We keep getting asked by chip factories for a hand-operated diaphragm valve for their chemical panels, to shut off or throttle HF, HCl, sulphuric acid, ammonia, peroxide and ultrapure water. Please design us one. We expect to sell 5,000 a year. Nothing but clean, unfilled resin may touch the liquid, and no metal may be wetted or open to the fumes.

It goes on panels that are already drilled: two M5 screws on a diagonal, 48 mm apart along the tube and 73 mm across it, with the tube's centreline 22 mm above the panel. The tube is 3/4 inch PFA, 19.05 mm outside with a 1.6 mm wall, flared onto ports with a 1-20 UNEF thread and a 16 mm mouth. There is room for 180 mm along the tube, 105 mm across and 165 mm high with the valve open. Keep it under 700 g, as the panels are thin plastic. It has to hold 6 bar at 20 °C from either side, and 2.5 bar at 90 °C, and pass at least 70 l/min of water at a drop of 1 bar. Clockwise closes. Full travel should take less than six turns and no more than 4 N m, and it must stay where it's set. People need to see the position from a marker that moves at least 7 mm, and to seal a setting with ordinary seal wire. If the diaphragm leaks, the leak should come out at an M5 port where they can fit a drain or sensor. They must be able to renew the diaphragm with the valve body still in the line.

We mould plastics and rubber, mill, turn, weld and cut sheet, and have regular suppliers for castings, forgings, extrusions, springs, printed parts and standard hardware.

# The design

**What the loads come to**

A sealing circle of 55.6 mm has an area of 2,428 mm². At 6 bar that is 1,457 N with both sides full, and about 730 N with one side full. Pressing a seat line 56 mm long and 1.4 mm wide at an estimated 7.5 MPa adds 590 N. The stem therefore pushes with about 1,300 N in normal use and 2,000 N with both sides full. The liquid rules out metal and fillers on the wet side, and its fumes rule out bare screws outside.

**A weir, to keep the stroke short**

A straight-through passage drains better, but its diaphragm must cross the whole 16 mm bore. On a 1.75 mm thread that is over nine turns, against a limit of six. A weir brings the seat up to the diaphragm, which then lifts only 6.8 mm. If the raised dish averages half that height over 55.6 mm, the opening is about 190 mm², close to the 201 mm² of the bore. The price is that each side drains only through its own port. The bores widen outward at 0.6 degrees, so their floors fall towards the mouths.

The weir's top is a shallow spherical saddle about 9 mm wide, carrying a bead 1.4 mm wide and 0.3 mm high. A 6 mm bar presses over that bead, which raises the pressure on the seat about fourfold.

**A diaphragm that survives its own creep**

Fluoroplastic creeps under load, so a plain plastic joint goes slack. The wetted dish is only 1 mm thick and lies under 4 mm of EPDM, which keeps pushing. The bonnet is drawn 1.2 mm into the rubber at the rim. With an estimated 0.3 mm of spring in the housing, 0.9 mm remains, or 22%. A tongue under the rim sits in a groove in the body and anchors the dish.

PTFE flexes longer, but would have to be pressed and sintered round its stud. High-flex PFA can be injection moulded round it in one step, so I choose that and accept a flex test.

The stud's nut floats 1.2 mm in the compressor. The stud can pull the diaphragm up but is never pushed, so all closing force goes through rubber.

**A stem that rises but does not turn**

A stem fixed to the wheel would be simpler. But it would turn against the diaphragm, and its marker would turn with the wheel, so a wire between the two would lock nothing. Here the wheel turns a captive nut, and the stem is keyed to a compressor whose fins slide in the bonnet. For clockwise to close, the thread must be left-handed.

M12 x 1.75 gives 8 mm of lift in 4.6 turns. Its lead angle is 2.9 degrees (1.75 / (π × 10.86)), a slope of 0.051 against an effective thread friction of about 0.115 (0.1 on greased 60 degree flanks), so it locks itself. Twice the lead would have a slope of 0.103, too near slipping.

With friction of 0.1 in the thread and 0.08 at the thrust ring, each newton on the stem takes 1.9 N mm at the wheel. That makes 2.5 N m at 1,300 N. The full 4 N m pushes with 2,100 N, which sizes the drive. The PTFE thrust ring then sees 6.3 MPa over 334 mm².

The valve is shut at 0.9 mm of squeeze. The wheel can go 1 mm further to take up give and creep, and then a stop nut on the stem lands on the drive nut and spares the seat. When open, the stem's hexagon meets the drive nut from below.

Drive nut and stop nut reach 26.5 mm up into the wheel. With the same wheel set above them, the open height would be 174 mm, over the limit.

**Holding the top down without metal**

The rim's rubber pushes up with about 1,900 N (728 mm² at an estimated 2.6 MPa). With 2,100 N from the stem, the joint carries 4,000 N. Four M6 screws in PVDF would see 50 MPa each, about their yield. One M72 x 2 ring spreads the load: its 4 mm lip sees 4.6 MPa in shear at the flange's edge. Six lugs on the collar stop the bonnet from turning with the ring, and let it in only with its wide slots over the weir.

The ring is 80.6 mm across its ribs and passes 5 mm above the flare nuts. The panel screws lie 43.7 mm from the axis, so a 6 mm driver passes the ring and, with the valve fully open, the gaps between the wheel's lobes. When the valve is shut, a lobe stands over each screw.

**Materials and how the pieces are made**

At 5,000 a year, moulding suits every complex piece.

- **Body:** PFA, which stands both the acids and the bases. One core forms the seat, side pins form the bores and the flare noses, and jaws form the outside, so no parting line crosses a sealing face. The base and weir are cored to keep walls near 3 to 5 mm.
- **Bonnet, ring, wheel, flare nuts, retainer, indicator:** PVDF, which here meets only fumes and splashes unless the diaphragm leaks. Ring and flare nuts come off unscrewing cores, and the rest have draft along the pull. The wheel's catch groove is turned afterwards.
- **Compressor:** PPS-GF40, for stiffness behind the rubber.
- **Drive nut:** PEEK, moulded, then turned and tapped in one chucking so that journal, groove and thread run true.
- **Stem, stop nut, stud:** 316 stainless, turned from bar.
- **Backing and thrust ring:** EPDM, compression moulded, and PTFE cut from 1 mm sheet.
- **Bought:** an M5 square nut, a 3 x 20 grooved pin and a 60 x 1.8 FKM O-ring that keeps acid fumes and wash water out of the collar. Ammonia attacks FKM, so valves for it must get an EPDM ring.

**Order of assembly**

1. Drop the square nut into the compressor, add the stem and press the pin through. Lay the backing on the diaphragm and screw its stud into the nut.
2. Put thrust ring and drive nut into the bonnet from below, and the retainer halves into the nut's groove. Stretch on the O-ring and wind in the greased stem.
3. Set this top on the body with the stem raised, and tighten the ring.
4. Tighten the stop nut from above, snap on the wheel and press on the indicator.
5. Run on the flare nuts.

For service any drain fitting is taken out, as it would block the ring; then the ring is unscrewed and the whole top lifts off.

**Check against the brief**

- **Panel and tube:** met. Holes 48 by 73 mm, centreline at 22 mm, 1-20 UNEF, 16 mm mouths.
- **Room:** met. 160 of 180 mm over the flare nuts, 93 of 105 mm over the feet, 147 of 165 mm high when open.
- **Mass:** met, about 610 g against 700 g.
- **6 bar at 20 °C:** to be tested from both sides, which are alike. The round walls of the body's wells see under 3 MPa (0.6 × 19 / 4). The weak spot is the rim: at the loose end of the tolerances and after full creep I estimate only 0.8 MPa on the bead against 0.6 MPa in the line. The ring must be retightened, without pressure, once the plastics settle, and first samples need a long test. The usual proof test at 1.5 times 6 bar, or 0.9 MPa, would beat that bead, so the bonnet's spigot must press deeper into the rubber, at more load on the ring.
- **2.5 bar at 90 °C:** to be tested. Growth when hot takes an estimated 0.3 mm off the seat's squeeze. What the rim's rubber and the ring lose at that heat must still be worked out.
- **70 l/min:** to be tested; I estimate 85.
- **Turns and direction:** met, 4.6 turns, clockwise to close.
- **4 N m:** to be tested. I expect 2.5 N m with one side full, but 3.9 N m with both.
- **Stays where set:** met by the lead angle.
- **Marker and seal:** met. It moves 8 mm, where 7 mm is asked, and cannot turn, and a wire ties its tab to a loop on the wheel.
- **Clean resin, no metal wetted:** met. Only the PFA body and diaphragm are wetted.
- **No metal open to the fumes:** missed in part. Plastic covers the metal, except that an open leak port looks onto the stem when the valve is shut. Fumes can creep in there, under the wheel and through the 0.4 mm gap round the marker. The metal inside is therefore stainless. Stem, stop nut, pin and compressor must become PPS filled with carbon, as HF etches glass, which the compressor now holds. PVDF would yield, since a forced wheel's 2,100 N can put 70 MPa on the stem's 6.2 mm neck, and a leak of strong sulphuric acid would dissolve PEEK. The drive nut, now PEEK, must therefore become that PPS too. The only metal left is then the stud and its nut, shut inside the compressor.
- **Leak port:** met in part. The M5 port lies 9 mm below the drive's bearing, so a leak leaves there first. A slow leak must first fill the room beneath it. That acid could burn whoever lifts off the top, so the port must open at the room's floor, under a ring raised on a taller collar, which may take some of the spare height. The shut dish lies lower still and keeps some acid, so the top may come off only with the line rinsed and empty, the valve open and acid-proof gloves and visor on.
- **Service in the line:** met for the diaphragm. Wheel and indicator stay on for good, so a worn drive means a new top.
- **Volume:** the processes suit 5,000 a year.

**What comes next**

The model that follows has none of these changes yet, and all three hold up its release.

1. Work out the rim's squeeze and the ring's load, then prove both at 9 bar.
2. Raise the ring, bring the leak out beneath it and add the EPDM O-ring for ammonia.
3. Try the stem, its stop nut and pin, the compressor and the drive nut in carbon-filled PPS for strength, wear and torque.

design.py (build123d, millimetres) builds the pieces and their assembly, and ends with product, the parts list, where each made piece names the folder of its shop programs. Its other words: bodies: what moves as one, the first standing still; joins: how the copies of a body hold; joints: a tree, each at 0 in the pose drawn; stops: copies that meet at the end of a range; couples: gears, screws, belts and cables; followers: pushed along until they touch; order: each copy with the way it comes from, and how far; show: about six seconds of the product at work; bends: pressed aside as the other moves; yearly: how many are made in a year; spec: the ratings, loads, sizes and flows of such a product.

FILE: design.py
"""Manual PFA weir diaphragm valve with 3/4 inch flare ports, drawn shut."""
from math import radians, sqrt, tan

from build123d import *


DRAFT, BORE_DRAFT = 1, 0.6
LEAN, BORE_LEAN = tan(radians(DRAFT)), tan(radians(BORE_DRAFT))
PLAY = 0.2  # a side, between mouldings
WALL = 4  # walls that carry pressure or the stem's thrust
RIB = 2.2
LIFT = 8

# Body
BASE_L, BASE_W, BASE_H, BASE_WALL, PORT_Z, BARREL_R = 69, 39, 28, 3, 22, 11
FOOT_X, FOOT_Y, FOOT_R, FOOT_T, FOOT_SPLAY, FOOT_HOLE = 24, 36.5, 10, 4.8, 30, 5.5  # clearance for M5
FOOT_TOP = Plane((0, -FOOT_Y, FOOT_T), z_dir=(0, -LEAN, 1))
RAMP_X, RAMP_Y, RAMP_SLOPE = 13, 30, 25
RAMP_TOP = Plane((0, -RAMP_Y, FOOT_T), z_dir=(0, -tan(radians(RAMP_SLOPE)), 1))
POST_X, POST_R, POST_OUT = 11, 7, 2
DECK_R, GUSSET_T, GUSSET_X = 26, 3.6, (4.5, 13, 29.5)
COLLAR_D, COLLAR_PITCH, COLLAR_Z, COLLAR_TOP = 72, 2, 42.6, 59.5  # M72 x 2
LEDGE_Z, LEDGE_R = 48, 31
BOWL_R, BOWL_DEPTH, BOWL_BLEND = 55, 5.5, 6  # spherical seat
BEAD_R, BEAD_W, BEAD_H, BEAD_EDGE = 27.8, 1.4, 0.3, 0.25  # sealing beads round the rim and along the weir
WELL_R, WELL_FOOT_R, WELL_Z, WELL_EDGE, WEIR_T, WEIR_SLOT, WEIR_DRAFT = 19, 11, 16, 1.5, 10.6, 1.8, 2
KEY_ANGLES, KEY_W, KEY_H = (45, 90, 135, 225, 270, 315), 8, 2.8  # the bonnet fits only with its wide slots over the weir
ORING_D, ORING_CORD, GLAND_R, GLAND_H = 60, 1.8, 33.1, 1.35  # face seal, stretched 3% and squeezed 25%
# Flare fitting for 3/4 inch PFA tube, thread 1-20 UNEF
TUBE_D, TUBE_WALL, BORE, PORT_D, PORT_PITCH = 19.05, 1.6, 16, 25.4, 1.27
PORT_END, NOSE_X, NOSE_D, NOSE_CONE, THREAD_X0, THREAD_X1 = 70, 58, 20, 1.4, 38, 56
FLARE_X, FLARE_L, FLARE_D, FLARE_GRIP, FLARE_TIP_D, FLARE_RIBS = 39, 41, 32, 31, 26, 12

# Diaphragm, backing and compressor
SKIN_T, BACKING_T, SQUEEZE = 1, 4, 0.9
RIM_GIVE = 0.3  # body and bonnet spring by this under the rim's clamp, so the spigot is that much longer
SEAT_Z, DISC_R, BACKING_R, TONGUE_W, TONGUE_H = LEDGE_Z - BOWL_DEPTH, LEDGE_R - PLAY, LEDGE_R - 0.5, 1.4, 1.5
NIPPLE_R, NIPPLE_H, NIPPLE_SLOPE, NIPPLE_BLEND = 7, 6, 60, 2
HEAD_D, HEAD_T, HEAD_Z, SHANK_D, STUD_D, STUD_PITCH, STUD_RELIEF_D, STUD_RELIEF_L, STUD_CHAMFER = 13, 1.5, 2, 6.5, 5, 0.8, 3.9, 1.2, 0.5
STUD_NUT_AF, STUD_NUT_H, WEB_Z, FLOAT = 8, 4, 12, SQUEEZE + 0.3  # square nut DIN 557 M5
STUD_SHOULDER = WEB_Z + FLOAT
STUD_TIP = STUD_SHOULDER + STUD_NUT_H + STUD_CHAMFER
COMPRESSOR_H, HUB_R, HUB_Z, PAD_R, STEM_SEAT = 26.2, 10.5, 17, 6.5, 19
FINS, FIN_L, FIN_T, FIN_R, BAR_T, SLOT_PLAY = 8, 20.5, 3.6, 25, 6, 1
PIN_D, PIN_L, PIN_Z, PIN_CLEAR, STEM_TURN = 3, 20, 3, 3.3, 180 / FINS - 90

# Bonnet and its ring
NECK_R, NECK_WALL = 29, 2.8
SPIGOT_R, FLANGE_R, FLANGE_T, SHOULDER_Z, ROOF_R, ROOF_Z, GUIDE_R, BEARING_Z = LEDGE_R - PLAY, 34.6, 3.5, 82, 21, 89, 17, 81
CLAMP_Z, FLANGE_TOP = LEDGE_Z + SKIN_T + BACKING_T - SQUEEZE - RIM_GIVE, COLLAR_TOP + FLANGE_T
VENT_D, VENT_PITCH, VENT_Z, VENT_TURN, VENT_WALL, VENT_FACE_D, VENT_FACE_R = 5, 0.8, 72, 180 / FINS, 5, 9, 28.4  # M5 leak port
RING_R, RING_Z, RING_TOP, RING_EDGE = 39.5, 44.5, FLANGE_TOP + WALL, 1.5
FLANGE_ROOT, LIP_ROOT = 1, 1.2  # radii where the bonnet's flange and the ring's lip take the whole thrust
RING_RIBS, RING_RIB_PITCH, RING_RIB_W, RING_RIB_OUT, RING_TURN = 21, 15, 3, 0.8, -36

# Drive: M12 left-hand, run in PFPE grease, with an M8 neck for the stop nut and a knurled tip for the indicator
SCREW_D, SCREW_PITCH, SCREW_CHAMFER, RELIEF_D, RELIEF_L = 12, 1.75, 0.8, 9.4, 4
STEM_Z, STEM_AF = SEAT_Z + STEM_SEAT, 14
TIP_D, TIP_PITCH, TIP_CHAMFER, TIP_RELIEF_D, TIP_RELIEF_L = 8, 1.25, 1, 6.2, 2.5
KNURL_D, KNURL_L, KNURL_CHAMFER, KNURL_GRIP = 6, 11, 0.5, 0.1
NUT_Z, NUT_TOP, NUT_R, NUT_FLANGE_R, NUT_AF, NUT_HEX_H = 77, 106.5, 10, 14.5, 17, 12
THRUST_T, END_PLAY, GROOVE_R, RETAINER_R, RETAINER_H = 1, 0.3, 8, 20.2, 4
FINGER_W, FINGER_T, FINGER_LEAN, BARB, BARB_Z, BARB_H = 10, 2, tan(radians(3)), 0.8, 15, 2.5
RETAINER_Z, STOP_H, OVERTRAVEL = ROOF_Z + END_PLAY, 9, 1
STOP_Z = NUT_TOP + OVERTRAVEL
INDICATOR_Z = STOP_Z + STOP_H
STEM_HEX_H, STEM_SHOULDER = NUT_Z - LIFT - STEM_Z, STOP_Z - STEM_Z

# Handwheel (heights from its rim) and indicator
WHEEL_Z, WHEEL_TURN, WHEEL_WALL = 90, 7, 2.8
DRUM_R, DRUM_H, DRUM_EDGE, CROWN_H = 39.5, 28.5, 7, 34
LOBES, LOBE_R, LOBE_IN, LOBE_W, LOBE_H, LOBE_KNEE, LOBE_EDGE, LOBE_BLEND = 6, 45, 32, 17, 33, 10, 2, 1
BOSS_R, BOSS_H = 10.5, 37.8
LOOP_AT, LOOP_TURN, LOOP_W, LOOP_T, LOOP_H, LOOP_BAR = 25.5, 150, 7.5, 4, 39, 2
ARROWS, ARROW_AT, ARROW_Z, ARROW_TILT, ARROW_TURN, ARROW_PITCH = 3, 18.5, 32.3, 8, -50, 42
SOCKET_R, STOP_ROOM_R, SKIRT_T, CATCH_W = 12.5, 8.3, 2, 3.5
HOOK_R, HOOK_Z = RETAINER_R + BARB_Z * FINGER_LEAN, RETAINER_Z + BARB_Z - 2 * PLAY - WHEEL_Z
CATCH_R = HOOK_R + BARB + PLAY / 2
CAP_R, CAP_T, CAP_GAP, SLEEVE_R = 10, 1.2, OVERTRAVEL + 0.3, 5.5
TAB_L, TAB_T, TAB_H, TAB_EDGE, TAB_HOLE, TAB_TURN = 12, 3.6, 9, 4, 3, 80
CAP_Z = WHEEL_Z + BOSS_H + CAP_GAP - INDICATOR_Z
TAB_HOLE_Z = CAP_Z + CAP_T + TAB_H - TAB_EDGE

UP = (Align.CENTER, Align.CENTER, Align.MIN)


def corner(sketch, x, y):
    return sketch.vertices().sort_by_distance((x, y))[0]


def lathe(*points, axis=Axis.Z):
    """A solid of revolution from a straight-sided half section in the XZ plane."""
    with BuildPart() as solid:
        with BuildSketch(Plane.XZ):
            Polygon(*points, align=None)
        revolve(axis=axis)
    return solid.part


def above_seat(gap, radius=LEDGE_R, height=40, nipple=False):
    """The room that lies more than gap above the seat, whose lowest point is at z = 0; with nipple, it also clears the diaphragm's nipple."""
    ball, ledge = BOWL_R - gap, BOWL_DEPTH + gap
    lip = (sqrt(ball**2 - (BOWL_R - ledge) ** 2), ledge)
    with BuildPart() as room:
        with BuildSketch(Plane.XZ) as half:
            with BuildLine():
                RadiusArc((0, gap), lip, -ball)
                Polyline(lip, (radius, ledge), (radius + (height - ledge) * BORE_LEAN, height), (0, height), (0, gap))
            make_face()
            fillet(corner(half, *lip), BOWL_BLEND + gap)
            if nipple:
                cover = gap - SKIN_T
                brow, top = NIPPLE_R + cover * tan(radians(NIPPLE_SLOPE / 2)), NIPPLE_H + cover
                root = brow + top / tan(radians(NIPPLE_SLOPE))
                Polygon((0, 0), (root, 0), (brow, top), (0, top), align=None, mode=Mode.SUBTRACT)
                fillet(corner(half, root, gap), NIPPLE_BLEND)
                fillet(corner(half, brow, top), 1 + cover / 2)
        revolve()
    return room.part


def beads():
    """One bead runs round the ledge and one along the weir: they gather the rubber's load on a narrow land."""
    with BuildPart() as ridges:
        with BuildSketch(Plane.XY.offset(-1)) as plan:
            Circle(BEAD_R + BEAD_W / 2)
            Circle(BEAD_R - BEAD_W / 2, mode=Mode.SUBTRACT)
            Rectangle(BEAD_W, 2 * BEAD_R)
            fillet(plan.vertices().filter_by_position(Axis.X, -BEAD_W, BEAD_W), 0.6)
        extrude(amount=2 * BOWL_DEPTH)
        add(above_seat(0), mode=Mode.SUBTRACT)
        fillet(ridges.edges(Select.NEW), BEAD_EDGE)
    return ridges.part


def keys(play):
    """The lugs on the collar that keep the bonnet from turning or, with play, their notches in its flange."""
    with BuildSketch() as plan:
        for angle in KEY_ANGLES:
            with PolarLocations(FLANGE_R, 1, angle):
                Rectangle(2 * WALL, KEY_W + 2 * play)
        Circle(FLANGE_R + play, mode=Mode.INTERSECT)
        Circle(GLAND_R - play, mode=Mode.SUBTRACT)
    return plan.sketch


def well(grow):
    """The round-bottomed well under the seat, which the weir parts into inlet and outlet."""
    with BuildPart() as room:
        with BuildSketch(Plane.XZ) as half:
            heel = (WELL_FOOT_R + 0.75 * grow, WELL_Z - grow)
            Polygon((0, heel[1]), heel, (WELL_R + grow, LEDGE_Z), (0, LEDGE_Z), align=None)
            fillet(corner(half, *heel), 5 + grow)
        revolve()
    return room.part


def port_bore():
    """The tapered bore of the +X port."""
    return Pos(Z=PORT_Z) * lathe((0, 0), (0, BORE / 2 - PORT_END * BORE_LEAN), (PORT_END, BORE / 2), (PORT_END, 0), axis=Axis.X)


def foot_hollow():
    """The room under the front foot's ramp."""
    with BuildPart() as room:
        with BuildSketch():
            with Locations(((RAMP_X + FOOT_X + FOOT_R) / 2, -(RAMP_Y + BASE_W / 2) / 2)):
                RectangleRounded(FOOT_X + FOOT_R - RAMP_X - 2 * BASE_WALL, RAMP_Y - BASE_W / 2 - 0.4, 0.8)
        extrude(amount=3 * FOOT_T, taper=DRAFT)
        split(bisect_by=RAMP_TOP.offset(-WALL), keep=Keep.BOTTOM)
    return room.part


def foot():
    """The front foot: a splayed lug, stiffened at its root by a hollow ramp."""
    with BuildSketch() as plan:
        with BuildLine():
            toe = CenterArc((FOOT_X, -FOOT_Y), FOOT_R, 180 + FOOT_SPLAY, 180 - FOOT_SPLAY - DRAFT)
            Polyline(toe @ 0, toe @ 0 - (toe % 0) * 3 * FOOT_R, toe @ 1 + (toe % 1) * 2 * FOOT_R, toe @ 1)
        make_face()
    with BuildPart() as ramp:
        extrude(plan.sketch, 3 * FOOT_T)
        split(bisect_by=RAMP_TOP, keep=Keep.BOTTOM)
        split(bisect_by=Plane((RAMP_X, -RAMP_Y, 0), z_dir=(1, LEAN, 0)))
    with BuildPart() as lug:
        extrude(plan.sketch, 2 * FOOT_T)
        split(bisect_by=FOOT_TOP, keep=Keep.BOTTOM)
        add(ramp.part)
        add(foot_hollow(), mode=Mode.SUBTRACT)
        with Locations((FOOT_X, -FOOT_Y)):
            Hole(FOOT_HOLE / 2)
    return lug.part


def make_body():
    end, side, collar = BASE_L / 2, BASE_W / 2, COLLAR_D / 2
    posts = [(-POST_X, POST_R - POST_OUT - side), (POST_X, side + POST_OUT - POST_R)]
    port = [(THREAD_X0 - 1, BARREL_R), (THREAD_X0, PORT_D / 2), (THREAD_X1, PORT_D / 2), (NOSE_X, NOSE_D / 2 + (PORT_END - NOSE_X) * BORE_LEAN),
            (PORT_END - NOSE_CONE, NOSE_D / 2), (PORT_END, NOSE_D / 2 - NOSE_CONE), (PORT_END, 0)]
    barrel = Pos(Z=PORT_Z) * lathe(*port, *[(-x, r) for x, r in reversed(port)], axis=Axis.X)
    with BuildPart() as hollow:  # the base is cored from below
        with BuildSketch():
            RectangleRounded(BASE_L - 2 * BASE_WALL, BASE_W - 2 * BASE_WALL, 2)
            with Locations(posts):
                Circle(POST_R - BASE_WALL)
            Rectangle(BASE_L, RIB, mode=Mode.SUBTRACT)
        cellar = extrude(amount=BASE_H - BASE_WALL, taper=BORE_DRAFT)
        with BuildSketch(Plane.YZ) as keel:
            with Locations((0, PORT_Z - BARREL_R)):
                Trapezoid(2 * BARREL_R, BASE_H, 90 + DRAFT, align=(Align.CENTER, Align.MIN))
            fillet(keel.vertices().group_by(Axis.Y)[0], BARREL_R - 1)
        extrude(amount=end, both=True, mode=Mode.SUBTRACT)
        add(well(BASE_WALL), mode=Mode.SUBTRACT)
    with BuildPart() as saddle:  # cored from below and from each side, the weir is a box: two walls tied by crest, deck and rib
        for y, width, low, high in ((RIB / 2, WEIR_SLOT, BASE_H + 0.35, SEAT_Z - WALL), (WELL_R + WALL, WEIR_SLOT + 1, BASE_H + 0.1, COLLAR_Z - 0.3)):
            with BuildSketch(Plane.XZ.offset(-y)):
                with Locations((0, (low + high) / 2)):
                    Rectangle(width, high - low)
        loft()
        mirror(about=Plane.XZ)
        with BuildSketch(Plane.XZ):
            Trapezoid(WEIR_SLOT + 3, BASE_H, 90 - WEIR_DRAFT, align=(Align.CENTER, Align.MIN))
        add(extrude(amount=side, both=True, mode=Mode.PRIVATE) & cellar)
    with BuildPart() as envelope:
        Box(BASE_L, BASE_W - 1, LEDGE_Z, align=UP)
        with Locations(Pos(Z=PORT_Z) * Rot(Z=90)):
            Cone(DECK_R, collar + WALL, LEDGE_Z - PORT_Z, align=UP)
        Cylinder(collar - PLAY, COLLAR_Z + 1, rotation=(0, 0, 90), align=UP, mode=Mode.INTERSECT)
    with BuildPart() as gussets:  # with a round deck they box in the collar's floor
        with BuildSketch(Plane.XZ):
            with Locations([(way * x, BASE_H - 1) for x in GUSSET_X for way in (1, -1)]):
                Rectangle(GUSSET_T, LEDGE_Z - BASE_H, align=(Align.CENTER, Align.MIN))
            with Locations((0, BASE_H)):
                Rectangle(COLLAR_D, BASE_WALL, align=(Align.CENTER, Align.MAX))
        extrude(amount=collar, both=True, taper=BORE_DRAFT)
        with Locations((0, 0, BASE_H)):
            Box(COLLAR_D, BASE_WALL, LEDGE_Z, align=UP)
        add(envelope.part, mode=Mode.INTERSECT)
    with BuildPart() as passage:
        add([well(0), port_bore()])
        split(bisect_by=Plane((WEIR_T / 2, 0, PORT_Z), z_dir=(1, 0, tan(radians(WEIR_DRAFT)))))
        mirror(about=Plane.YZ)
    with BuildPart() as body:
        with BuildSketch() as plan:
            ridge = end + side * LEAN
            Polygon((ridge, 0), (end, side), (-end, side), (-ridge, 0), (-end, -side), (end, -side), align=None)
            fillet([v for v in plan.vertices() if abs(v.Y) > 1], 2)
            with Locations(posts):
                Circle(POST_R)
        extrude(amount=BASE_H + 1)
        for way in (1, -1):
            split(bisect_by=Plane((0, way * side, BASE_H), z_dir=(0, way * LEAN, 1)), keep=Keep.BOTTOM)
        with PolarLocations(0, 2):  # rear foot
            add(foot())
        add([barrel, well(WALL), gussets.part])
        add([hollow.part, saddle.part], mode=Mode.SUBTRACT)
        add(lathe((0, COLLAR_Z - 1), (collar, COLLAR_Z + 0.5), (collar, COLLAR_TOP - 1), (collar - 1, COLLAR_TOP), (0, COLLAR_TOP)))
        add(Pos(Z=SEAT_Z) * (above_seat(-BEAD_H) - beads()), mode=Mode.SUBTRACT)
        add(passage.part, mode=Mode.SUBTRACT)
        fillet(body.edges(Select.NEW).filter_by_position(Axis.Z, SEAT_Z - 1, LEDGE_Z), WELL_EDGE)
        with BuildSketch(Plane.XY.offset(LEDGE_Z)):  # groove for the diaphragm's tongue
            Circle(LEDGE_R)
            Circle(DISC_R - TONGUE_W - PLAY / 2, mode=Mode.SUBTRACT)
        extrude(amount=-TONGUE_H - PLAY, mode=Mode.SUBTRACT)
        with BuildSketch(Plane.XY.offset(COLLAR_TOP)):  # gland of the O-ring
            Circle(GLAND_R)
        extrude(amount=-GLAND_H, mode=Mode.SUBTRACT)
        with BuildSketch(Plane.XY.offset(COLLAR_TOP)):
            add(keys(0))
        extrude(amount=KEY_H)
    return body.part


def make_flare_nut():
    """Its shoulder squeezes the flared tube onto the cone of the port's nose."""
    outer, thread, sleeve, hole = FLARE_D / 2, PORT_D / 2, NOSE_D / 2 + TUBE_WALL + PLAY, TUBE_D / 2 + PLAY
    depth, shoulder = THREAD_X1 + 3 - FLARE_X, PORT_END + TUBE_WALL - FLARE_X
    with BuildPart() as nut:
        with BuildSketch():
            Circle(outer)
            with PolarLocations(outer - 0.5, FLARE_RIBS):
                Circle(1.6)
        extrude(amount=FLARE_GRIP, taper=DRAFT)
        with Locations((0, 0, FLARE_GRIP)):
            Cone(outer - 1, FLARE_TIP_D / 2, FLARE_L - FLARE_GRIP, align=UP)
        fillet(nut.edges().sort_by(Axis.Z)[-1], 1)
        add(lathe((0, 0), (thread + 0.6, 0), (thread, 0.6), (thread, depth), (sleeve + PLAY, depth + 1), (sleeve, shoulder - 2),
                  (hole + 0.1, shoulder), (hole, FLARE_L), (0, FLARE_L)), mode=Mode.SUBTRACT)
    return nut.part


def make_diaphragm_stud():
    """Its flat head lies buried in the diaphragm; its shoulder seats the nut, so that it floats in the compressor."""
    head, shank, neck, thread = HEAD_D / 2, SHANK_D / 2, STUD_RELIEF_D / 2, STUD_D / 2
    start = STUD_SHOULDER + STUD_RELIEF_L
    return lathe((0, HEAD_Z), (head, HEAD_Z), (head, HEAD_Z + HEAD_T), (shank, HEAD_Z + HEAD_T), (shank, STUD_SHOULDER), (neck, STUD_SHOULDER),
                 (neck, start), (thread, start), (thread, STUD_TIP - STUD_CHAMFER), (thread - STUD_CHAMFER, STUD_TIP), (0, STUD_TIP))


def make_stud_nut():
    with BuildPart() as nut:
        Box(STUD_NUT_AF, STUD_NUT_AF, STUD_NUT_H, align=UP)
        Hole(STUD_D / 2)
    return nut.part


def make_diaphragm():
    """A thin dish, moulded round the stud's head. The tongue under its rim anchors it in the body."""
    with BuildPart() as diaphragm:
        Cylinder(DISC_R, 2 * BOWL_DEPTH, align=UP)
        add(above_seat(0), mode=Mode.INTERSECT)
        add(above_seat(SKIN_T, nipple=True), mode=Mode.SUBTRACT)
        with BuildSketch(Plane.XY.offset(BOWL_DEPTH)):
            Circle(DISC_R)
            Circle(DISC_R - TONGUE_W, mode=Mode.SUBTRACT)
        extrude(amount=-TONGUE_H)
        chamfer(diaphragm.edges(Select.LAST).group_by(Axis.Z)[0], 0.3)
        add(make_diaphragm_stud(), mode=Mode.SUBTRACT)
    return diaphragm.part


def make_backing():
    """Covers the whole diaphragm, nipple and all. At its free thickness: the compressor is drawn SQUEEZE into it, the bonnet RIM_GIVE more."""
    with BuildPart() as backing:
        Cylinder(BACKING_R, 2 * BOWL_DEPTH, align=UP)
        add(above_seat(SKIN_T, nipple=True), mode=Mode.INTERSECT)
        add(above_seat(SKIN_T + BACKING_T, nipple=True), mode=Mode.SUBTRACT)
        Hole(SHANK_D / 2 + 2 * PLAY)
    return backing.part


def fins(places, thickness, squeeze):
    """Fins of the compressor, counted from the weir; their feet follow the backing."""
    with BuildPart() as blades:
        for k in places:
            with BuildSketch(Plane.XY.offset(COMPRESSOR_H)):
                with PolarLocations(FIN_R - FIN_L / 2, 1, 90 - STEM_TURN + k * 360 / FINS):
                    RectangleRounded(FIN_L, thickness, 0.8)
            extrude(amount=-COMPRESSOR_H, taper=BORE_DRAFT)
        add(above_seat(SKIN_T + BACKING_T - squeeze, nipple=True), mode=Mode.INTERSECT)
    return blades.part


def make_compressor():
    """The wide bar and the hub's pad press the rubber along the whole weir; the six thin fins only back it against the line's pressure."""
    pad = NIPPLE_H + BACKING_T - SQUEEZE
    with BuildPart() as compressor:
        add(lathe((0, pad), (PAD_R, pad), (HUB_R - (COMPRESSOR_H - HUB_Z) * LEAN, HUB_Z), (HUB_R, COMPRESSOR_H), (0, COMPRESSOR_H)))
        add(fins((0, 4), BAR_T, SQUEEZE))
        add(fins((1, 2, 3, 5, 6, 7), FIN_T, 0))
        with BuildSketch(Plane.XY.offset(WEB_Z)):  # the stud's nut floats here: it can be pulled, but never pushed
            Rectangle(STUD_NUT_AF + 2 * PLAY, STUD_NUT_AF + 2 * PLAY)
        extrude(amount=COMPRESSOR_H, taper=-BORE_DRAFT, mode=Mode.SUBTRACT)
        with BuildSketch(Plane.XY.offset(STEM_SEAT)):  # keeps the stem from turning
            RegularPolygon((STEM_AF + PLAY) / 2, 6, major_radius=False)
        extrude(amount=COMPRESSOR_H, taper=-BORE_DRAFT, mode=Mode.SUBTRACT)
        Hole(SHANK_D / 2 + PLAY)
        with Locations(Pos(Z=STEM_SEAT + PIN_Z) * Rot(X=90)):
            Hole(PIN_CLEAR / 2)
    return compressor.part


def make_stem():
    """Its hexagon is keyed and pinned in the compressor, and meets the drive nut when the valve is wide open."""
    screw, relief, tip, neck, knurl = SCREW_D / 2, RELIEF_D / 2, TIP_D / 2, TIP_RELIEF_D / 2, KNURL_D / 2
    start, tip_start, step = STEM_HEX_H + RELIEF_L, STEM_SHOULDER + TIP_RELIEF_L, STEM_SHOULDER + STOP_H
    end = step + KNURL_L
    with BuildPart() as stem:
        with BuildSketch():
            RegularPolygon(STEM_AF / 2, 6, major_radius=False)
        extrude(amount=STEM_HEX_H)
        add(lathe((0, STEM_HEX_H), (relief, STEM_HEX_H), (relief, start), (screw, start), (screw, STEM_SHOULDER - SCREW_CHAMFER),
                  (screw - SCREW_CHAMFER, STEM_SHOULDER), (neck, STEM_SHOULDER), (neck, tip_start), (tip, tip_start), (tip, step - TIP_CHAMFER),
                  (knurl, step), (knurl, end - KNURL_CHAMFER), (knurl - KNURL_CHAMFER, end), (0, end)))
        with Locations(Pos(Z=PIN_Z) * Rot(X=90)):
            Hole(PIN_D / 2)
    return stem.part


def make_drive_nut():
    """Turns in the bonnet's hub, between its own flange and the retainer halves. Its hexagon is longer than the handwheel could ever rise."""
    top, groove = NUT_TOP - NUT_Z, RETAINER_Z - NUT_Z
    flange, hexagon = BEARING_Z - THRUST_T - NUT_Z, top - NUT_HEX_H
    with BuildPart() as nut:
        add(lathe((0, 0), (NUT_FLANGE_R - 0.05, 0), (NUT_FLANGE_R, flange), (NUT_R, flange), (NUT_R, groove - PLAY), (GROOVE_R, groove - PLAY),
                  (GROOVE_R, groove + RETAINER_H), (NUT_R, groove + RETAINER_H), (NUT_R, hexagon), (0, hexagon)))
        with BuildSketch(Plane.XY.offset(hexagon)):
            RegularPolygon(NUT_AF / 2, 6, major_radius=False)
        extrude(amount=NUT_HEX_H, taper=BORE_DRAFT)
        Hole(SCREW_D / 2)
    return nut.part


def make_stop_nut():
    """Screwed hard against the stem's shoulder. It stands clear when the valve is shut, and lands on the drive nut only if the wheel is forced."""
    with BuildPart() as nut:
        with BuildSketch():
            RegularPolygon(STEM_AF / 2, 6, major_radius=False)
        extrude(amount=STOP_H)
        Hole(TIP_D / 2)
    return nut.part


def make_thrust_ring():
    with BuildPart() as ring:
        Cylinder(NUT_FLANGE_R, THRUST_T, align=UP)
        Hole(NUT_R + PLAY)
    return ring.part


def make_retainer_half():
    """Lies in the drive nut's groove, shut in by the handwheel's skirt; the square barbs of its two fingers lock the wheel on."""
    bore, inner, top = GROOVE_R + 0.1, RETAINER_R - FINGER_T, BARB_Z + BARB_H
    with BuildPart() as half:
        with BuildSketch():
            with PolarLocations(RETAINER_R, 2, -45, 180):
                Rectangle(FINGER_W, FINGER_W)
        extrude(amount=top, taper=DRAFT)
        add(lathe((inner, 0), (RETAINER_R, 0), (HOOK_R, BARB_Z), (HOOK_R + BARB, BARB_Z), (HOOK_R + BARB, BARB_Z + 0.5), (HOOK_R - PLAY, top),
                  (inner + top * (FINGER_LEAN + LEAN), top)), mode=Mode.INTERSECT)
        add(lathe((bore, 0), (RETAINER_R, 0), (RETAINER_R + RETAINER_H * FINGER_LEAN, RETAINER_H), (bore + RETAINER_H * LEAN, RETAINER_H)))
        split(bisect_by=Plane((PLAY, 0, 0), z_dir=(1, 0, -LEAN)))
    return half.part


def make_bonnet(port=VENT_D):
    seat, flange, bearing, shoulder, roof, vent = (z - CLAMP_Z for z in (COLLAR_TOP, FLANGE_TOP, BEARING_Z, SHOULDER_Z, ROOF_Z, VENT_Z))
    neck_top, inner = NECK_R - (shoulder - flange) * LEAN, NECK_R - NECK_WALL
    with BuildPart() as pocket:
        add(lathe((0, 0), (inner, 0), (inner - shoulder * BORE_LEAN, shoulder - 3), (ROOF_R - 1.5, roof - WALL), (NUT_FLANGE_R + 0.1, roof - WALL),
                  (NUT_FLANGE_R, bearing), (0, bearing)))
        for k in range(FINS):  # ribs in pairs guide the compressor's fins, and run in under the roof to carry the hub
            slot = (FIN_T if k % (FINS // 2) else BAR_T) + SLOT_PLAY
            for start, bottom in ((GUIDE_R, 0), (NUT_FLANGE_R - 2, bearing)):
                with BuildSketch(Plane.XY.offset(bottom).rotated((0, 0, 90 - VENT_TURN + k * 360 / FINS))):
                    with Locations([(start, way * (slot + RIB) / 2) for way in (1, -1)]):
                        Rectangle(NECK_R - start, RIB + 2 * bottom * BORE_LEAN, align=(Align.MIN, Align.CENTER))
                extrude(amount=roof - bottom, taper=-BORE_DRAFT, mode=Mode.SUBTRACT)
        with BuildSketch(Plane.XY.offset(vent - VENT_D)):  # pad behind the leak port
            with Locations((0, VENT_FACE_R)):
                Rectangle(2 * VENT_D, 2 * VENT_WALL)
        extrude(amount=roof - vent, taper=-BORE_DRAFT, mode=Mode.SUBTRACT)
        Cone(inner - 0.5, GUIDE_R - 2, 4, align=UP)  # room for the raised diaphragm
    with BuildPart() as bonnet:
        add(lathe((0, 0), (SPIGOT_R - seat * BORE_LEAN, 0), (SPIGOT_R, seat), (FLANGE_R, seat), (FLANGE_R - 0.05, flange),
                  (NECK_R, flange), (neck_top, shoulder), (ROOF_R, roof), (0, roof)))
        fillet(bonnet.edges().filter_by(GeomType.CIRCLE).sort_by(Axis.Z)[-2:], 4)
        fillet(bonnet.edges().filter_by(GeomType.CIRCLE).sort_by_distance((NECK_R, 0, flange))[0], FLANGE_ROOT)
        chamfer(bonnet.edges().sort_by(Axis.Z)[0], 0.4)
        with BuildSketch(Plane.XY.offset(seat)):
            add(keys(PLAY), rotation=-VENT_TURN)
        extrude(amount=FLANGE_T, mode=Mode.SUBTRACT)
        add(pocket.part, mode=Mode.SUBTRACT)
        with Locations((0, 0, bearing)):
            Cone(NUT_R + PLAY, NUT_R + PLAY - (roof - bearing) * BORE_LEAN, roof - bearing, align=UP, mode=Mode.SUBTRACT)
        # Vent and leak port, as low as the ring allows and facing away from the hand; it takes an M5 drain fitting or sensor
        with Locations(Pos(0, VENT_FACE_R + 1, vent) * Rot(X=-90)):
            CounterBoreHole(port / 2, VENT_FACE_D / 2, 1, VENT_WALL + 1.5)
    return bonnet.part


def make_bonnet_ring():
    height, ceiling = RING_TOP - RING_Z, FLANGE_TOP - RING_Z
    with BuildPart() as rib:
        with BuildSketch():
            Rectangle(2 * RING_RIB_OUT + 2, RING_RIB_W + 0.4)
        extrude(amount=height - 2.5, taper=DRAFT)
        fillet(rib.edges().filter_by_position(Axis.Z, 1, height), 0.7)
    with BuildPart() as ring:
        Cone(RING_R, RING_R - height * LEAN, height, align=UP)
        chamfer(ring.edges().sort_by(Axis.Z)[-1], RING_EDGE)
        with PolarLocations(RING_R - 1, RING_RIBS, 0, RING_RIBS * RING_RIB_PITCH):  # the gap takes the label
            add(rib.part)
        add(lathe((0, 0), (COLLAR_D / 2 + 0.8, 0), (COLLAR_D / 2, 0.8), (COLLAR_D / 2, ceiling), (NECK_R + 0.3 + FLANGE_ROOT, ceiling),
                  (NECK_R + 0.3, ceiling + FLANGE_ROOT), (NECK_R + PLAY, height), (0, height)), mode=Mode.SUBTRACT)
        fillet(ring.edges().filter_by(GeomType.CIRCLE).sort_by_distance((COLLAR_D / 2, 0, ceiling))[0], LIP_ROOT)
    return ring.part


def wheel_form(inset):
    """The crowned drum with its six lobes, inset from the handwheel's skin."""
    drum, crown, out, top = DRUM_R - inset, CROWN_H - inset, LOBE_R - inset, LOBE_H - inset
    brow, knee, crest = (drum - DRUM_H * LEAN, DRUM_H - inset), (out - top * LEAN, top), (LOBE_IN + inset / 2, top)
    with BuildPart() as lobe:
        with BuildSketch(Plane.XZ.rotated((0, 0, -30))) as side:
            Polygon((crest[0] - 7, 0), (out, 0), knee, crest, (crest[0] - 7, top - 7), align=None)
            fillet(corner(side, *knee), LOBE_KNEE - inset)
            fillet(corner(side, *crest), 4 - inset)
        revolve(revolution_arc=60)
        for way in (1, -1):
            split(bisect_by=Plane((0, way * (LOBE_W / 2 - inset), 0), z_dir=(0, way, LEAN)), keep=Keep.BOTTOM)
        flanks = lobe.faces().sort_by(Axis.Y)
        rims = flanks[0].edges() + flanks[-1].edges()
        fillet([e for e in rims if e.center().Z > 1 and e.center().X > crest[0] - 6], LOBE_EDGE - inset / 2)
    with BuildPart() as form:
        with BuildSketch(Plane.XZ.rotated((0, 0, 90))) as half:
            with BuildLine():
                TangentArc((BOSS_R / 2, crown), brow, tangent=(1, -0.05))
                Polyline(brow, (drum, 0), (0, 0), (0, crown), (BOSS_R / 2, crown))
            make_face()
            fillet(corner(half, *brow), DRUM_EDGE - inset)
        revolve()
        with PolarLocations(0, LOBES):
            add(lobe.part)
        if not inset:
            fillet(form.edges(Select.NEW).filter_by_position(Axis.Z, 1, BOSS_H), LOBE_BLEND)
    return form.part


def arch(width, bottom, top, depth):
    """The outline of the seal-wire loop, or of its eye, in its place on the handwheel."""
    with BuildPart() as form:
        with BuildSketch(Plane.XY.offset(bottom)):
            Rectangle(width, depth)
        extrude(amount=top - bottom, taper=4)
        crest = form.edges().group_by(Axis.Z)[-1]
        fillet(crest.filter_by(Axis.Y), 0.5 * crest.filter_by(Axis.X)[0].length)
    return Rot(Z=LOOP_TURN) * Pos(LOOP_AT) * form.part


def loop_eye():
    """The loop's eye, and the window in the crown through which it is moulded."""
    return arch(LOOP_W - 2 * LOOP_BAR, DRUM_H - 1, LOOP_H - LOOP_BAR, LOOP_T + 1.2)


def make_handwheel(grooved=True):
    socket, ceiling, lid = NUT_TOP - NUT_HEX_H - WHEEL_Z, CROWN_H - WHEEL_WALL, BOSS_H - WHEEL_WALL
    mouth, lean = HOOK_R + PLAY / 2 + HOOK_Z * BORE_LEAN, ceiling * BORE_LEAN
    # The skirt shuts the retainer halves in, and their barbs catch in its groove
    skirt = lathe((mouth + 0.5, 0), (mouth + SKIRT_T, 0), (mouth + SKIRT_T + lean, ceiling - 1), (mouth - lean, ceiling - 1), (mouth, 1))
    with BuildPart() as arrow:  # a chevron that points the way to close
        with BuildSketch(Plane.XY.rotated((0, ARROW_TILT, 0))):
            Polygon((0.5, -2), (2.8, 1.2), (1.5, 2.1), (0, 0), (-1.5, 2.1), (-2.8, 1.2), (-0.5, -2), align=None)
        extrude(amount=1.1, taper=20)
    with BuildPart() as wheel:
        add(wheel_form(0))
        with Locations((0, 0, ceiling)):
            Cone(BOSS_R + 0.2, BOSS_R, BOSS_H - ceiling, align=UP)
        fillet(wheel.edges(Select.NEW), 1.2)
        add(wheel_form(WHEEL_WALL), mode=Mode.SUBTRACT)
        with BuildSketch(Plane.XY.offset(socket)):  # hub
            Circle(SOCKET_R)
        extrude(amount=ceiling - socket, taper=-BORE_DRAFT)
        with BuildSketch(Plane.XY.offset(socket)):
            RegularPolygon((NUT_AF + PLAY) / 2, 6, major_radius=False)
        extrude(amount=NUT_HEX_H + 0.5, taper=BORE_DRAFT, mode=Mode.SUBTRACT)
        add(lathe((0, socket), (STOP_ROOM_R + (lid - socket) * BORE_LEAN, socket), (STOP_ROOM_R, lid), (SLEEVE_R + 0.5, lid),
                  (SLEEVE_R + 0.4, BOSS_H), (0, BOSS_H)), mode=Mode.SUBTRACT)
        with PolarLocations(ARROW_AT, ARROWS, ARROW_TURN, ARROWS * ARROW_PITCH):
            add(arrow.part.moved(Pos(Z=ARROW_Z)))
        add([skirt, arch(LOOP_W, ceiling - 1, LOOP_H, LOOP_T + 0.5)])
        add(loop_eye(), mode=Mode.SUBTRACT)
        if grooved:
            with BuildSketch(Plane.XY.offset(HOOK_Z)):
                Circle(CATCH_R)
                Circle(RETAINER_R, mode=Mode.SUBTRACT)
            extrude(amount=CATCH_W, mode=Mode.SUBTRACT)
    return wheel.part


def make_indicator():
    """Pressed onto the stem's knurl, it rises with the stem and cannot turn, so a wire from its eye to the loop seals the setting."""
    deck, bore = CAP_Z + CAP_T, (KNURL_D - KNURL_GRIP) / 2
    with BuildPart() as tab:
        with BuildSketch(Plane.XY.offset(deck - 0.5)):
            Rectangle(TAB_L, TAB_T)
        extrude(amount=TAB_H + 0.5, taper=DRAFT)
        fillet(tab.edges().group_by(Axis.Z)[-1].filter_by(Axis.Y), TAB_EDGE)
        fillet([e for e in tab.edges() if abs(e.center().Y) > 1 and e.center().Z > deck], 0.5)
    with BuildPart() as indicator:
        add(lathe((0, 0), (SLEEVE_R - 0.15, 0), (SLEEVE_R, CAP_Z), (CAP_R, CAP_Z), (CAP_R, deck), (0, deck)))
        fillet(indicator.edges().filter_by(GeomType.CIRCLE).sort_by(Axis.Z)[-1], 0.5)
        add(tab.part)
        fillet(indicator.edges(Select.NEW).filter_by_position(Axis.Z, deck - 0.01, deck + 0.01), 0.6)
        add(lathe((0, 0), (bore + 0.5, 0), (bore, 0.5), (bore, KNURL_L + 1), (0, KNURL_L + 2)), mode=Mode.SUBTRACT)
        with Locations(Pos(Z=TAB_HOLE_Z) * Rot(X=90)):
            Hole(TAB_HOLE / 2)
    return indicator.part


def threaded(male, d, pitch, start, end):
    """A thread between two points, or between two heights on the piece's axis."""
    start, end = (p if isinstance(p, list) else [0, 0, p] for p in (start, end))
    return {"male": male, "d": d, "pitch": pitch, "from": start, "to": end}


THREADS = {
    "Body": [threaded(True, COLLAR_D, COLLAR_PITCH, COLLAR_Z + 0.5, COLLAR_TOP - 1),
             *[threaded(True, PORT_D, PORT_PITCH, [s * THREAD_X0, 0, PORT_Z], [s * THREAD_X1, 0, PORT_Z]) for s in (1, -1)]],
    "Flare nut": [threaded(False, PORT_D, PORT_PITCH, 0, THREAD_X1 + 3 - FLARE_X)],
    "Bonnet ring": [threaded(False, COLLAR_D, COLLAR_PITCH, 0, FLANGE_TOP - RING_Z - 2 * LIP_ROOT)],
    "Bonnet": [threaded(False, VENT_D, VENT_PITCH, *[[0, y, VENT_Z - CLAMP_Z] for y in (VENT_FACE_R, VENT_FACE_R - VENT_WALL)])],
    "Diaphragm stud": [threaded(True, STUD_D, STUD_PITCH, STUD_SHOULDER + STUD_RELIEF_L, STUD_TIP)],
    "Stem": [threaded(True, SCREW_D, SCREW_PITCH, STEM_HEX_H + RELIEF_L, STEM_SHOULDER) | {"left": True},
             threaded(True, TIP_D, TIP_PITCH, STEM_SHOULDER + TIP_RELIEF_L, STEM_SHOULDER + STOP_H)],
    "Drive nut": [threaded(False, SCREW_D, SCREW_PITCH, 0, NUT_TOP - NUT_Z) | {"left": True}],
    "Stop nut": [threaded(False, TIP_D, TIP_PITCH, 0, STOP_H)],
}

if __name__ == "__main__":
    flare_nut, retainer_half = make_flare_nut(), make_retainer_half()
    assembly = Compound(children=[
        Location((0, 0, 0)) * make_body(),  # Body-1
        Location((FLARE_X, 0, PORT_Z), (0, 90, 0)) * flare_nut,  # Flare nut-1
        Location((-FLARE_X, 0, PORT_Z), (0, -90, 0)) * flare_nut,  # Flare nut-2
        Location((0, 0, SEAT_Z)) * make_diaphragm(),  # Diaphragm-1
        Location((0, 0, SEAT_Z)) * make_backing(),  # Diaphragm backing-1
        Location((0, 0, SEAT_Z)) * make_diaphragm_stud(),  # Diaphragm stud-1
        Location((0, 0, SEAT_Z + STUD_SHOULDER), (0, 0, STEM_TURN)) * make_stud_nut(),  # Stud nut-1
        Location((0, 0, SEAT_Z), (0, 0, STEM_TURN)) * make_compressor(),  # Compressor-1
        Location((0, 0, STEM_Z), (0, 0, STEM_TURN)) * make_stem(),  # Stem-1
        Location((0, 0, STEM_Z + PIN_Z), (0, 0, STEM_TURN)) * Location((0, PIN_L / 2, 0), (90, 0, 0)) * Cylinder(PIN_D / 2, PIN_L, align=UP),  # Stem pin-1
        Location((0, 0, CLAMP_Z), (0, 0, VENT_TURN)) * make_bonnet(),  # Bonnet-1
        Location((0, 0, COLLAR_TOP - GLAND_H / 2)) * Torus(SPIGOT_R + ORING_CORD / 2, ORING_CORD / 2),  # Bonnet O-ring-1
        Location((0, 0, RING_Z), (0, 0, RING_TURN)) * make_bonnet_ring(),  # Bonnet ring-1
        Location((0, 0, BEARING_Z - THRUST_T)) * make_thrust_ring(),  # Thrust ring-1
        Location((0, 0, NUT_Z), (0, 0, WHEEL_TURN)) * make_drive_nut(),  # Drive nut-1
        *[Location((0, 0, RETAINER_Z), (0, 0, WHEEL_TURN + a)) * retainer_half for a in (90, 270)],  # Retainer half
        Location((0, 0, STOP_Z)) * make_stop_nut(),  # Stop nut-1
        Location((0, 0, WHEEL_Z), (0, 0, WHEEL_TURN)) * make_handwheel(),  # Handwheel-1
        Location((0, 0, INDICATOR_Z), (0, 0, TAB_TURN)) * make_indicator(),  # Indicator-1
    ])


def made(name, material, finish, **more):
    entry = {"folder": name.lower().replace(" ", "_"), "material": material, "finish": finish, **more}
    return {name: entry | ({"threads": THREADS[name]} if name in THREADS else {})}


def put(copy, way, travel):
    return {"put": [copy], "from": way, "travel": travel}


OPEN, FORCED = 360 * LIFT / SCREW_PITCH, -360 * OVERTRAVEL / SCREW_PITCH
WHITE, ABOVE, BELOW = "#ecebe6 plastic", [0, 0, 1], [0, 0, -1]
ASIDE, ACROSS = (Vector(0, 1, 0).rotate(Axis.Z, turn) for turn in (WHEEL_TURN, STEM_TURN))
product = {
    "name": "Manual PFA diaphragm valve",
    "yearly": 5000,
    "pieces": {
        **made("Body", "PFA", "#c3d2df plastic"),  # unpigmented, milky and translucent
        **made("Flare nut", "PVDF", "#e6e4d8 plastic"),
        **made("Diaphragm", "PFA", "white plastic", flexible=True),
        **made("Diaphragm backing", "rubber EPDM", "black rubber"),
        **made("Compressor", "PPS-GF40", "black plastic"),
        **made("Stem", "stainless steel 316", "stainless steel"),
        **made("Stop nut", "stainless steel 316", "stainless steel"),
        **made("Bonnet", "PVDF", WHITE),
        **made("Bonnet ring", "PVDF", WHITE),
        **made("Thrust ring", "PTFE", "white plastic"),
        **made("Drive nut", "PEEK", "#b9a68a plastic"),
        **made("Retainer half", "PVDF", WHITE),
        **made("Handwheel", "PVDF", WHITE),
        **made("Indicator", "PVDF", "#a3141f plastic"),
        **made("Diaphragm stud", "stainless steel 316", "stainless steel"),
        "Stud nut": {"bought": f"square nut DIN 557 M{STUD_D}", "material": "stainless steel 316", "finish": "stainless steel",
                     "threads": [threaded(False, STUD_D, STUD_PITCH, 0, STUD_NUT_H)]},
        "Stem pin": {"bought": f"centre-grooved pin ISO 8742 {PIN_D}x{PIN_L}", "material": "stainless steel 303", "finish": "stainless steel"},
        "Bonnet O-ring": {"bought": f"ORING {ORING_D}x{ORING_CORD}", "material": "rubber FKM"},
    },
    # The flare nuts unscrew to take the user's tubes; without tubes they are only run on, not tight
    "bodies": {
        "frame": ["Body-1"],
        "wheel": ["Handwheel-1", "Drive nut-1", "Retainer half-1", "Retainer half-2"],
        "stem": ["Stem-1", "Stem pin-1", "Compressor-1", "Stop nut-1", "Indicator-1"],
        "membrane": ["Diaphragm stud-1", "Stud nut-1", "Diaphragm-1"],
    },
    "joins": [["Handwheel-1", "Retainer half-1", "snap"], ["Handwheel-1", "Retainer half-2", "snap"],
              ["Diaphragm-1", "Diaphragm stud-1", "overmould"], ["Stem pin-1", "Stem-1", "press"], ["Indicator-1", "Stem-1", "press"]],
    "joints": [
        {"name": "wheel", "type": "hinge", "on": "frame", "moves": "wheel", "at": [0, 0, ROOF_Z], "axis": ABOVE, "range": [FORCED, OPEN]},
        {"name": "lift", "type": "slide", "on": "frame", "moves": "stem", "at": [0, 0, STEM_Z], "axis": ABOVE, "range": [-OVERTRAVEL, LIFT]},
        {"name": "float", "type": "slide", "on": "stem", "moves": "membrane", "at": [0, 0, SEAT_Z + WEB_Z], "axis": ABOVE, "range": [-FLOAT, OVERTRAVEL]},
    ],
    # The thread's lead angle of 2.9 degrees locks itself and keeps every setting
    "couples": [{"follows": "lift", "drive": "wheel", "ratio": SCREW_PITCH / 360, "left": True, "between": ["Stem-1", "Drive nut-1"]}],
    # The dish stays on its seat until the compressor has taken up the stud's float
    "followers": [{"joint": "float", "between": ["Diaphragm-1", "Body-1"], "toward": -1}],
    # The valve is shut at 0; the wheel can go OVERTRAVEL further, to take up creep and growth, before the stop nut lands
    "stops": [{"joint": "lift", "at": -OVERTRAVEL, "between": ["Stop nut-1", "Drive nut-1"]},
              {"joint": "float", "at": -FLOAT, "between": ["Stud nut-1", "Compressor-1"]},
              {"joint": "lift", "at": LIFT, "between": ["Stem-1", "Drive nut-1"]}],
    # The bonnet clamps the diaphragm's rim through the backing: both rims stay still, and both middles flex with the stem
    "bends": [["Diaphragm-1", "Bonnet-1"], ["Diaphragm-1", "Diaphragm backing-1"]],
    # The diaphragm is moulded onto its stud
    # Membrane, bonnet ring, stop nut and flare nuts are screwed on, and the drive nut winds the closure in
    # The O-ring is stretched on, and the stem stands raised while the bonnet ring is tightened
    "order": [
        {"group": "membrane", "steps": [{"put": ["Diaphragm stud-1"]}, put("Diaphragm-1", BELOW, 10), put("Diaphragm backing-1", ABOVE, 30)]},
        {"group": "closure", "steps": [{"put": ["Compressor-1"]}, put("Stud nut-1", ABOVE, 20), put("Stem-1", ABOVE, 15),
                                       put("Stem pin-1", ACROSS, 40), put("@membrane", BELOW, 30)]},
        {"group": "top", "steps": [
            {"put": ["Bonnet-1"]}, put("Thrust ring-1", BELOW, 50), put("Drive nut-1", BELOW, 70),
            put("Retainer half-1", ASIDE, 30), put("Retainer half-2", -ASIDE, 30),
            put("Bonnet O-ring-1", BELOW, 10), put("@closure", BELOW, 80)]},
        {"put": ["Body-1"]}, put("@top", ABOVE, 25), put("Bonnet ring-1", ABOVE, 90),
        put("Stop nut-1", ABOVE, 30), put("Handwheel-1", ABOVE, 45),
        put("Indicator-1", ABOVE, 20), put("Flare nut-1", [1, 0, 0], 35), put("Flare nut-2", [-1, 0, 0], 35),
    ],
    "show": [{"move": {"wheel": OPEN}, "seconds": 3}, {"move": {"wheel": 0}, "seconds": 3}],
    "spec": {
        "bar": 6, "range_c": [5, 100], "grams": 610,
        "wetted": ["Body-1", "Diaphragm-1"], "meets": ["HF", "HCl", "H2SO4", "NH4OH", "H2O2", "ultrapure water"],
        "mates": [*[["Body-1", "flare 3/4", [s * PORT_END, 0, PORT_Z], [s, 0, 0]] for s in (1, -1)],
                  ["Body-1", "1-20"], ["Body-1", f"PCD {2 * Vector(FOOT_X, FOOT_Y).length:.1f}"]],
        "flows": [{"of": "acid", "bar": 6, "in": [2 - PORT_END, 0, PORT_Z], "out": [PORT_END - 2, 0, PORT_Z],
                   "open": {"wheel": OPEN}, "shut": {"wheel": 0}}],
        "work": [{"drive": "wheel", "by": "hand", "out": "lift", "travel": LIFT, "newtons": 1300}],
        "loads": [{"in": "Body-1", "bar": 6}, {"joint": "wheel", "newton_metres": 4}],
    },
}
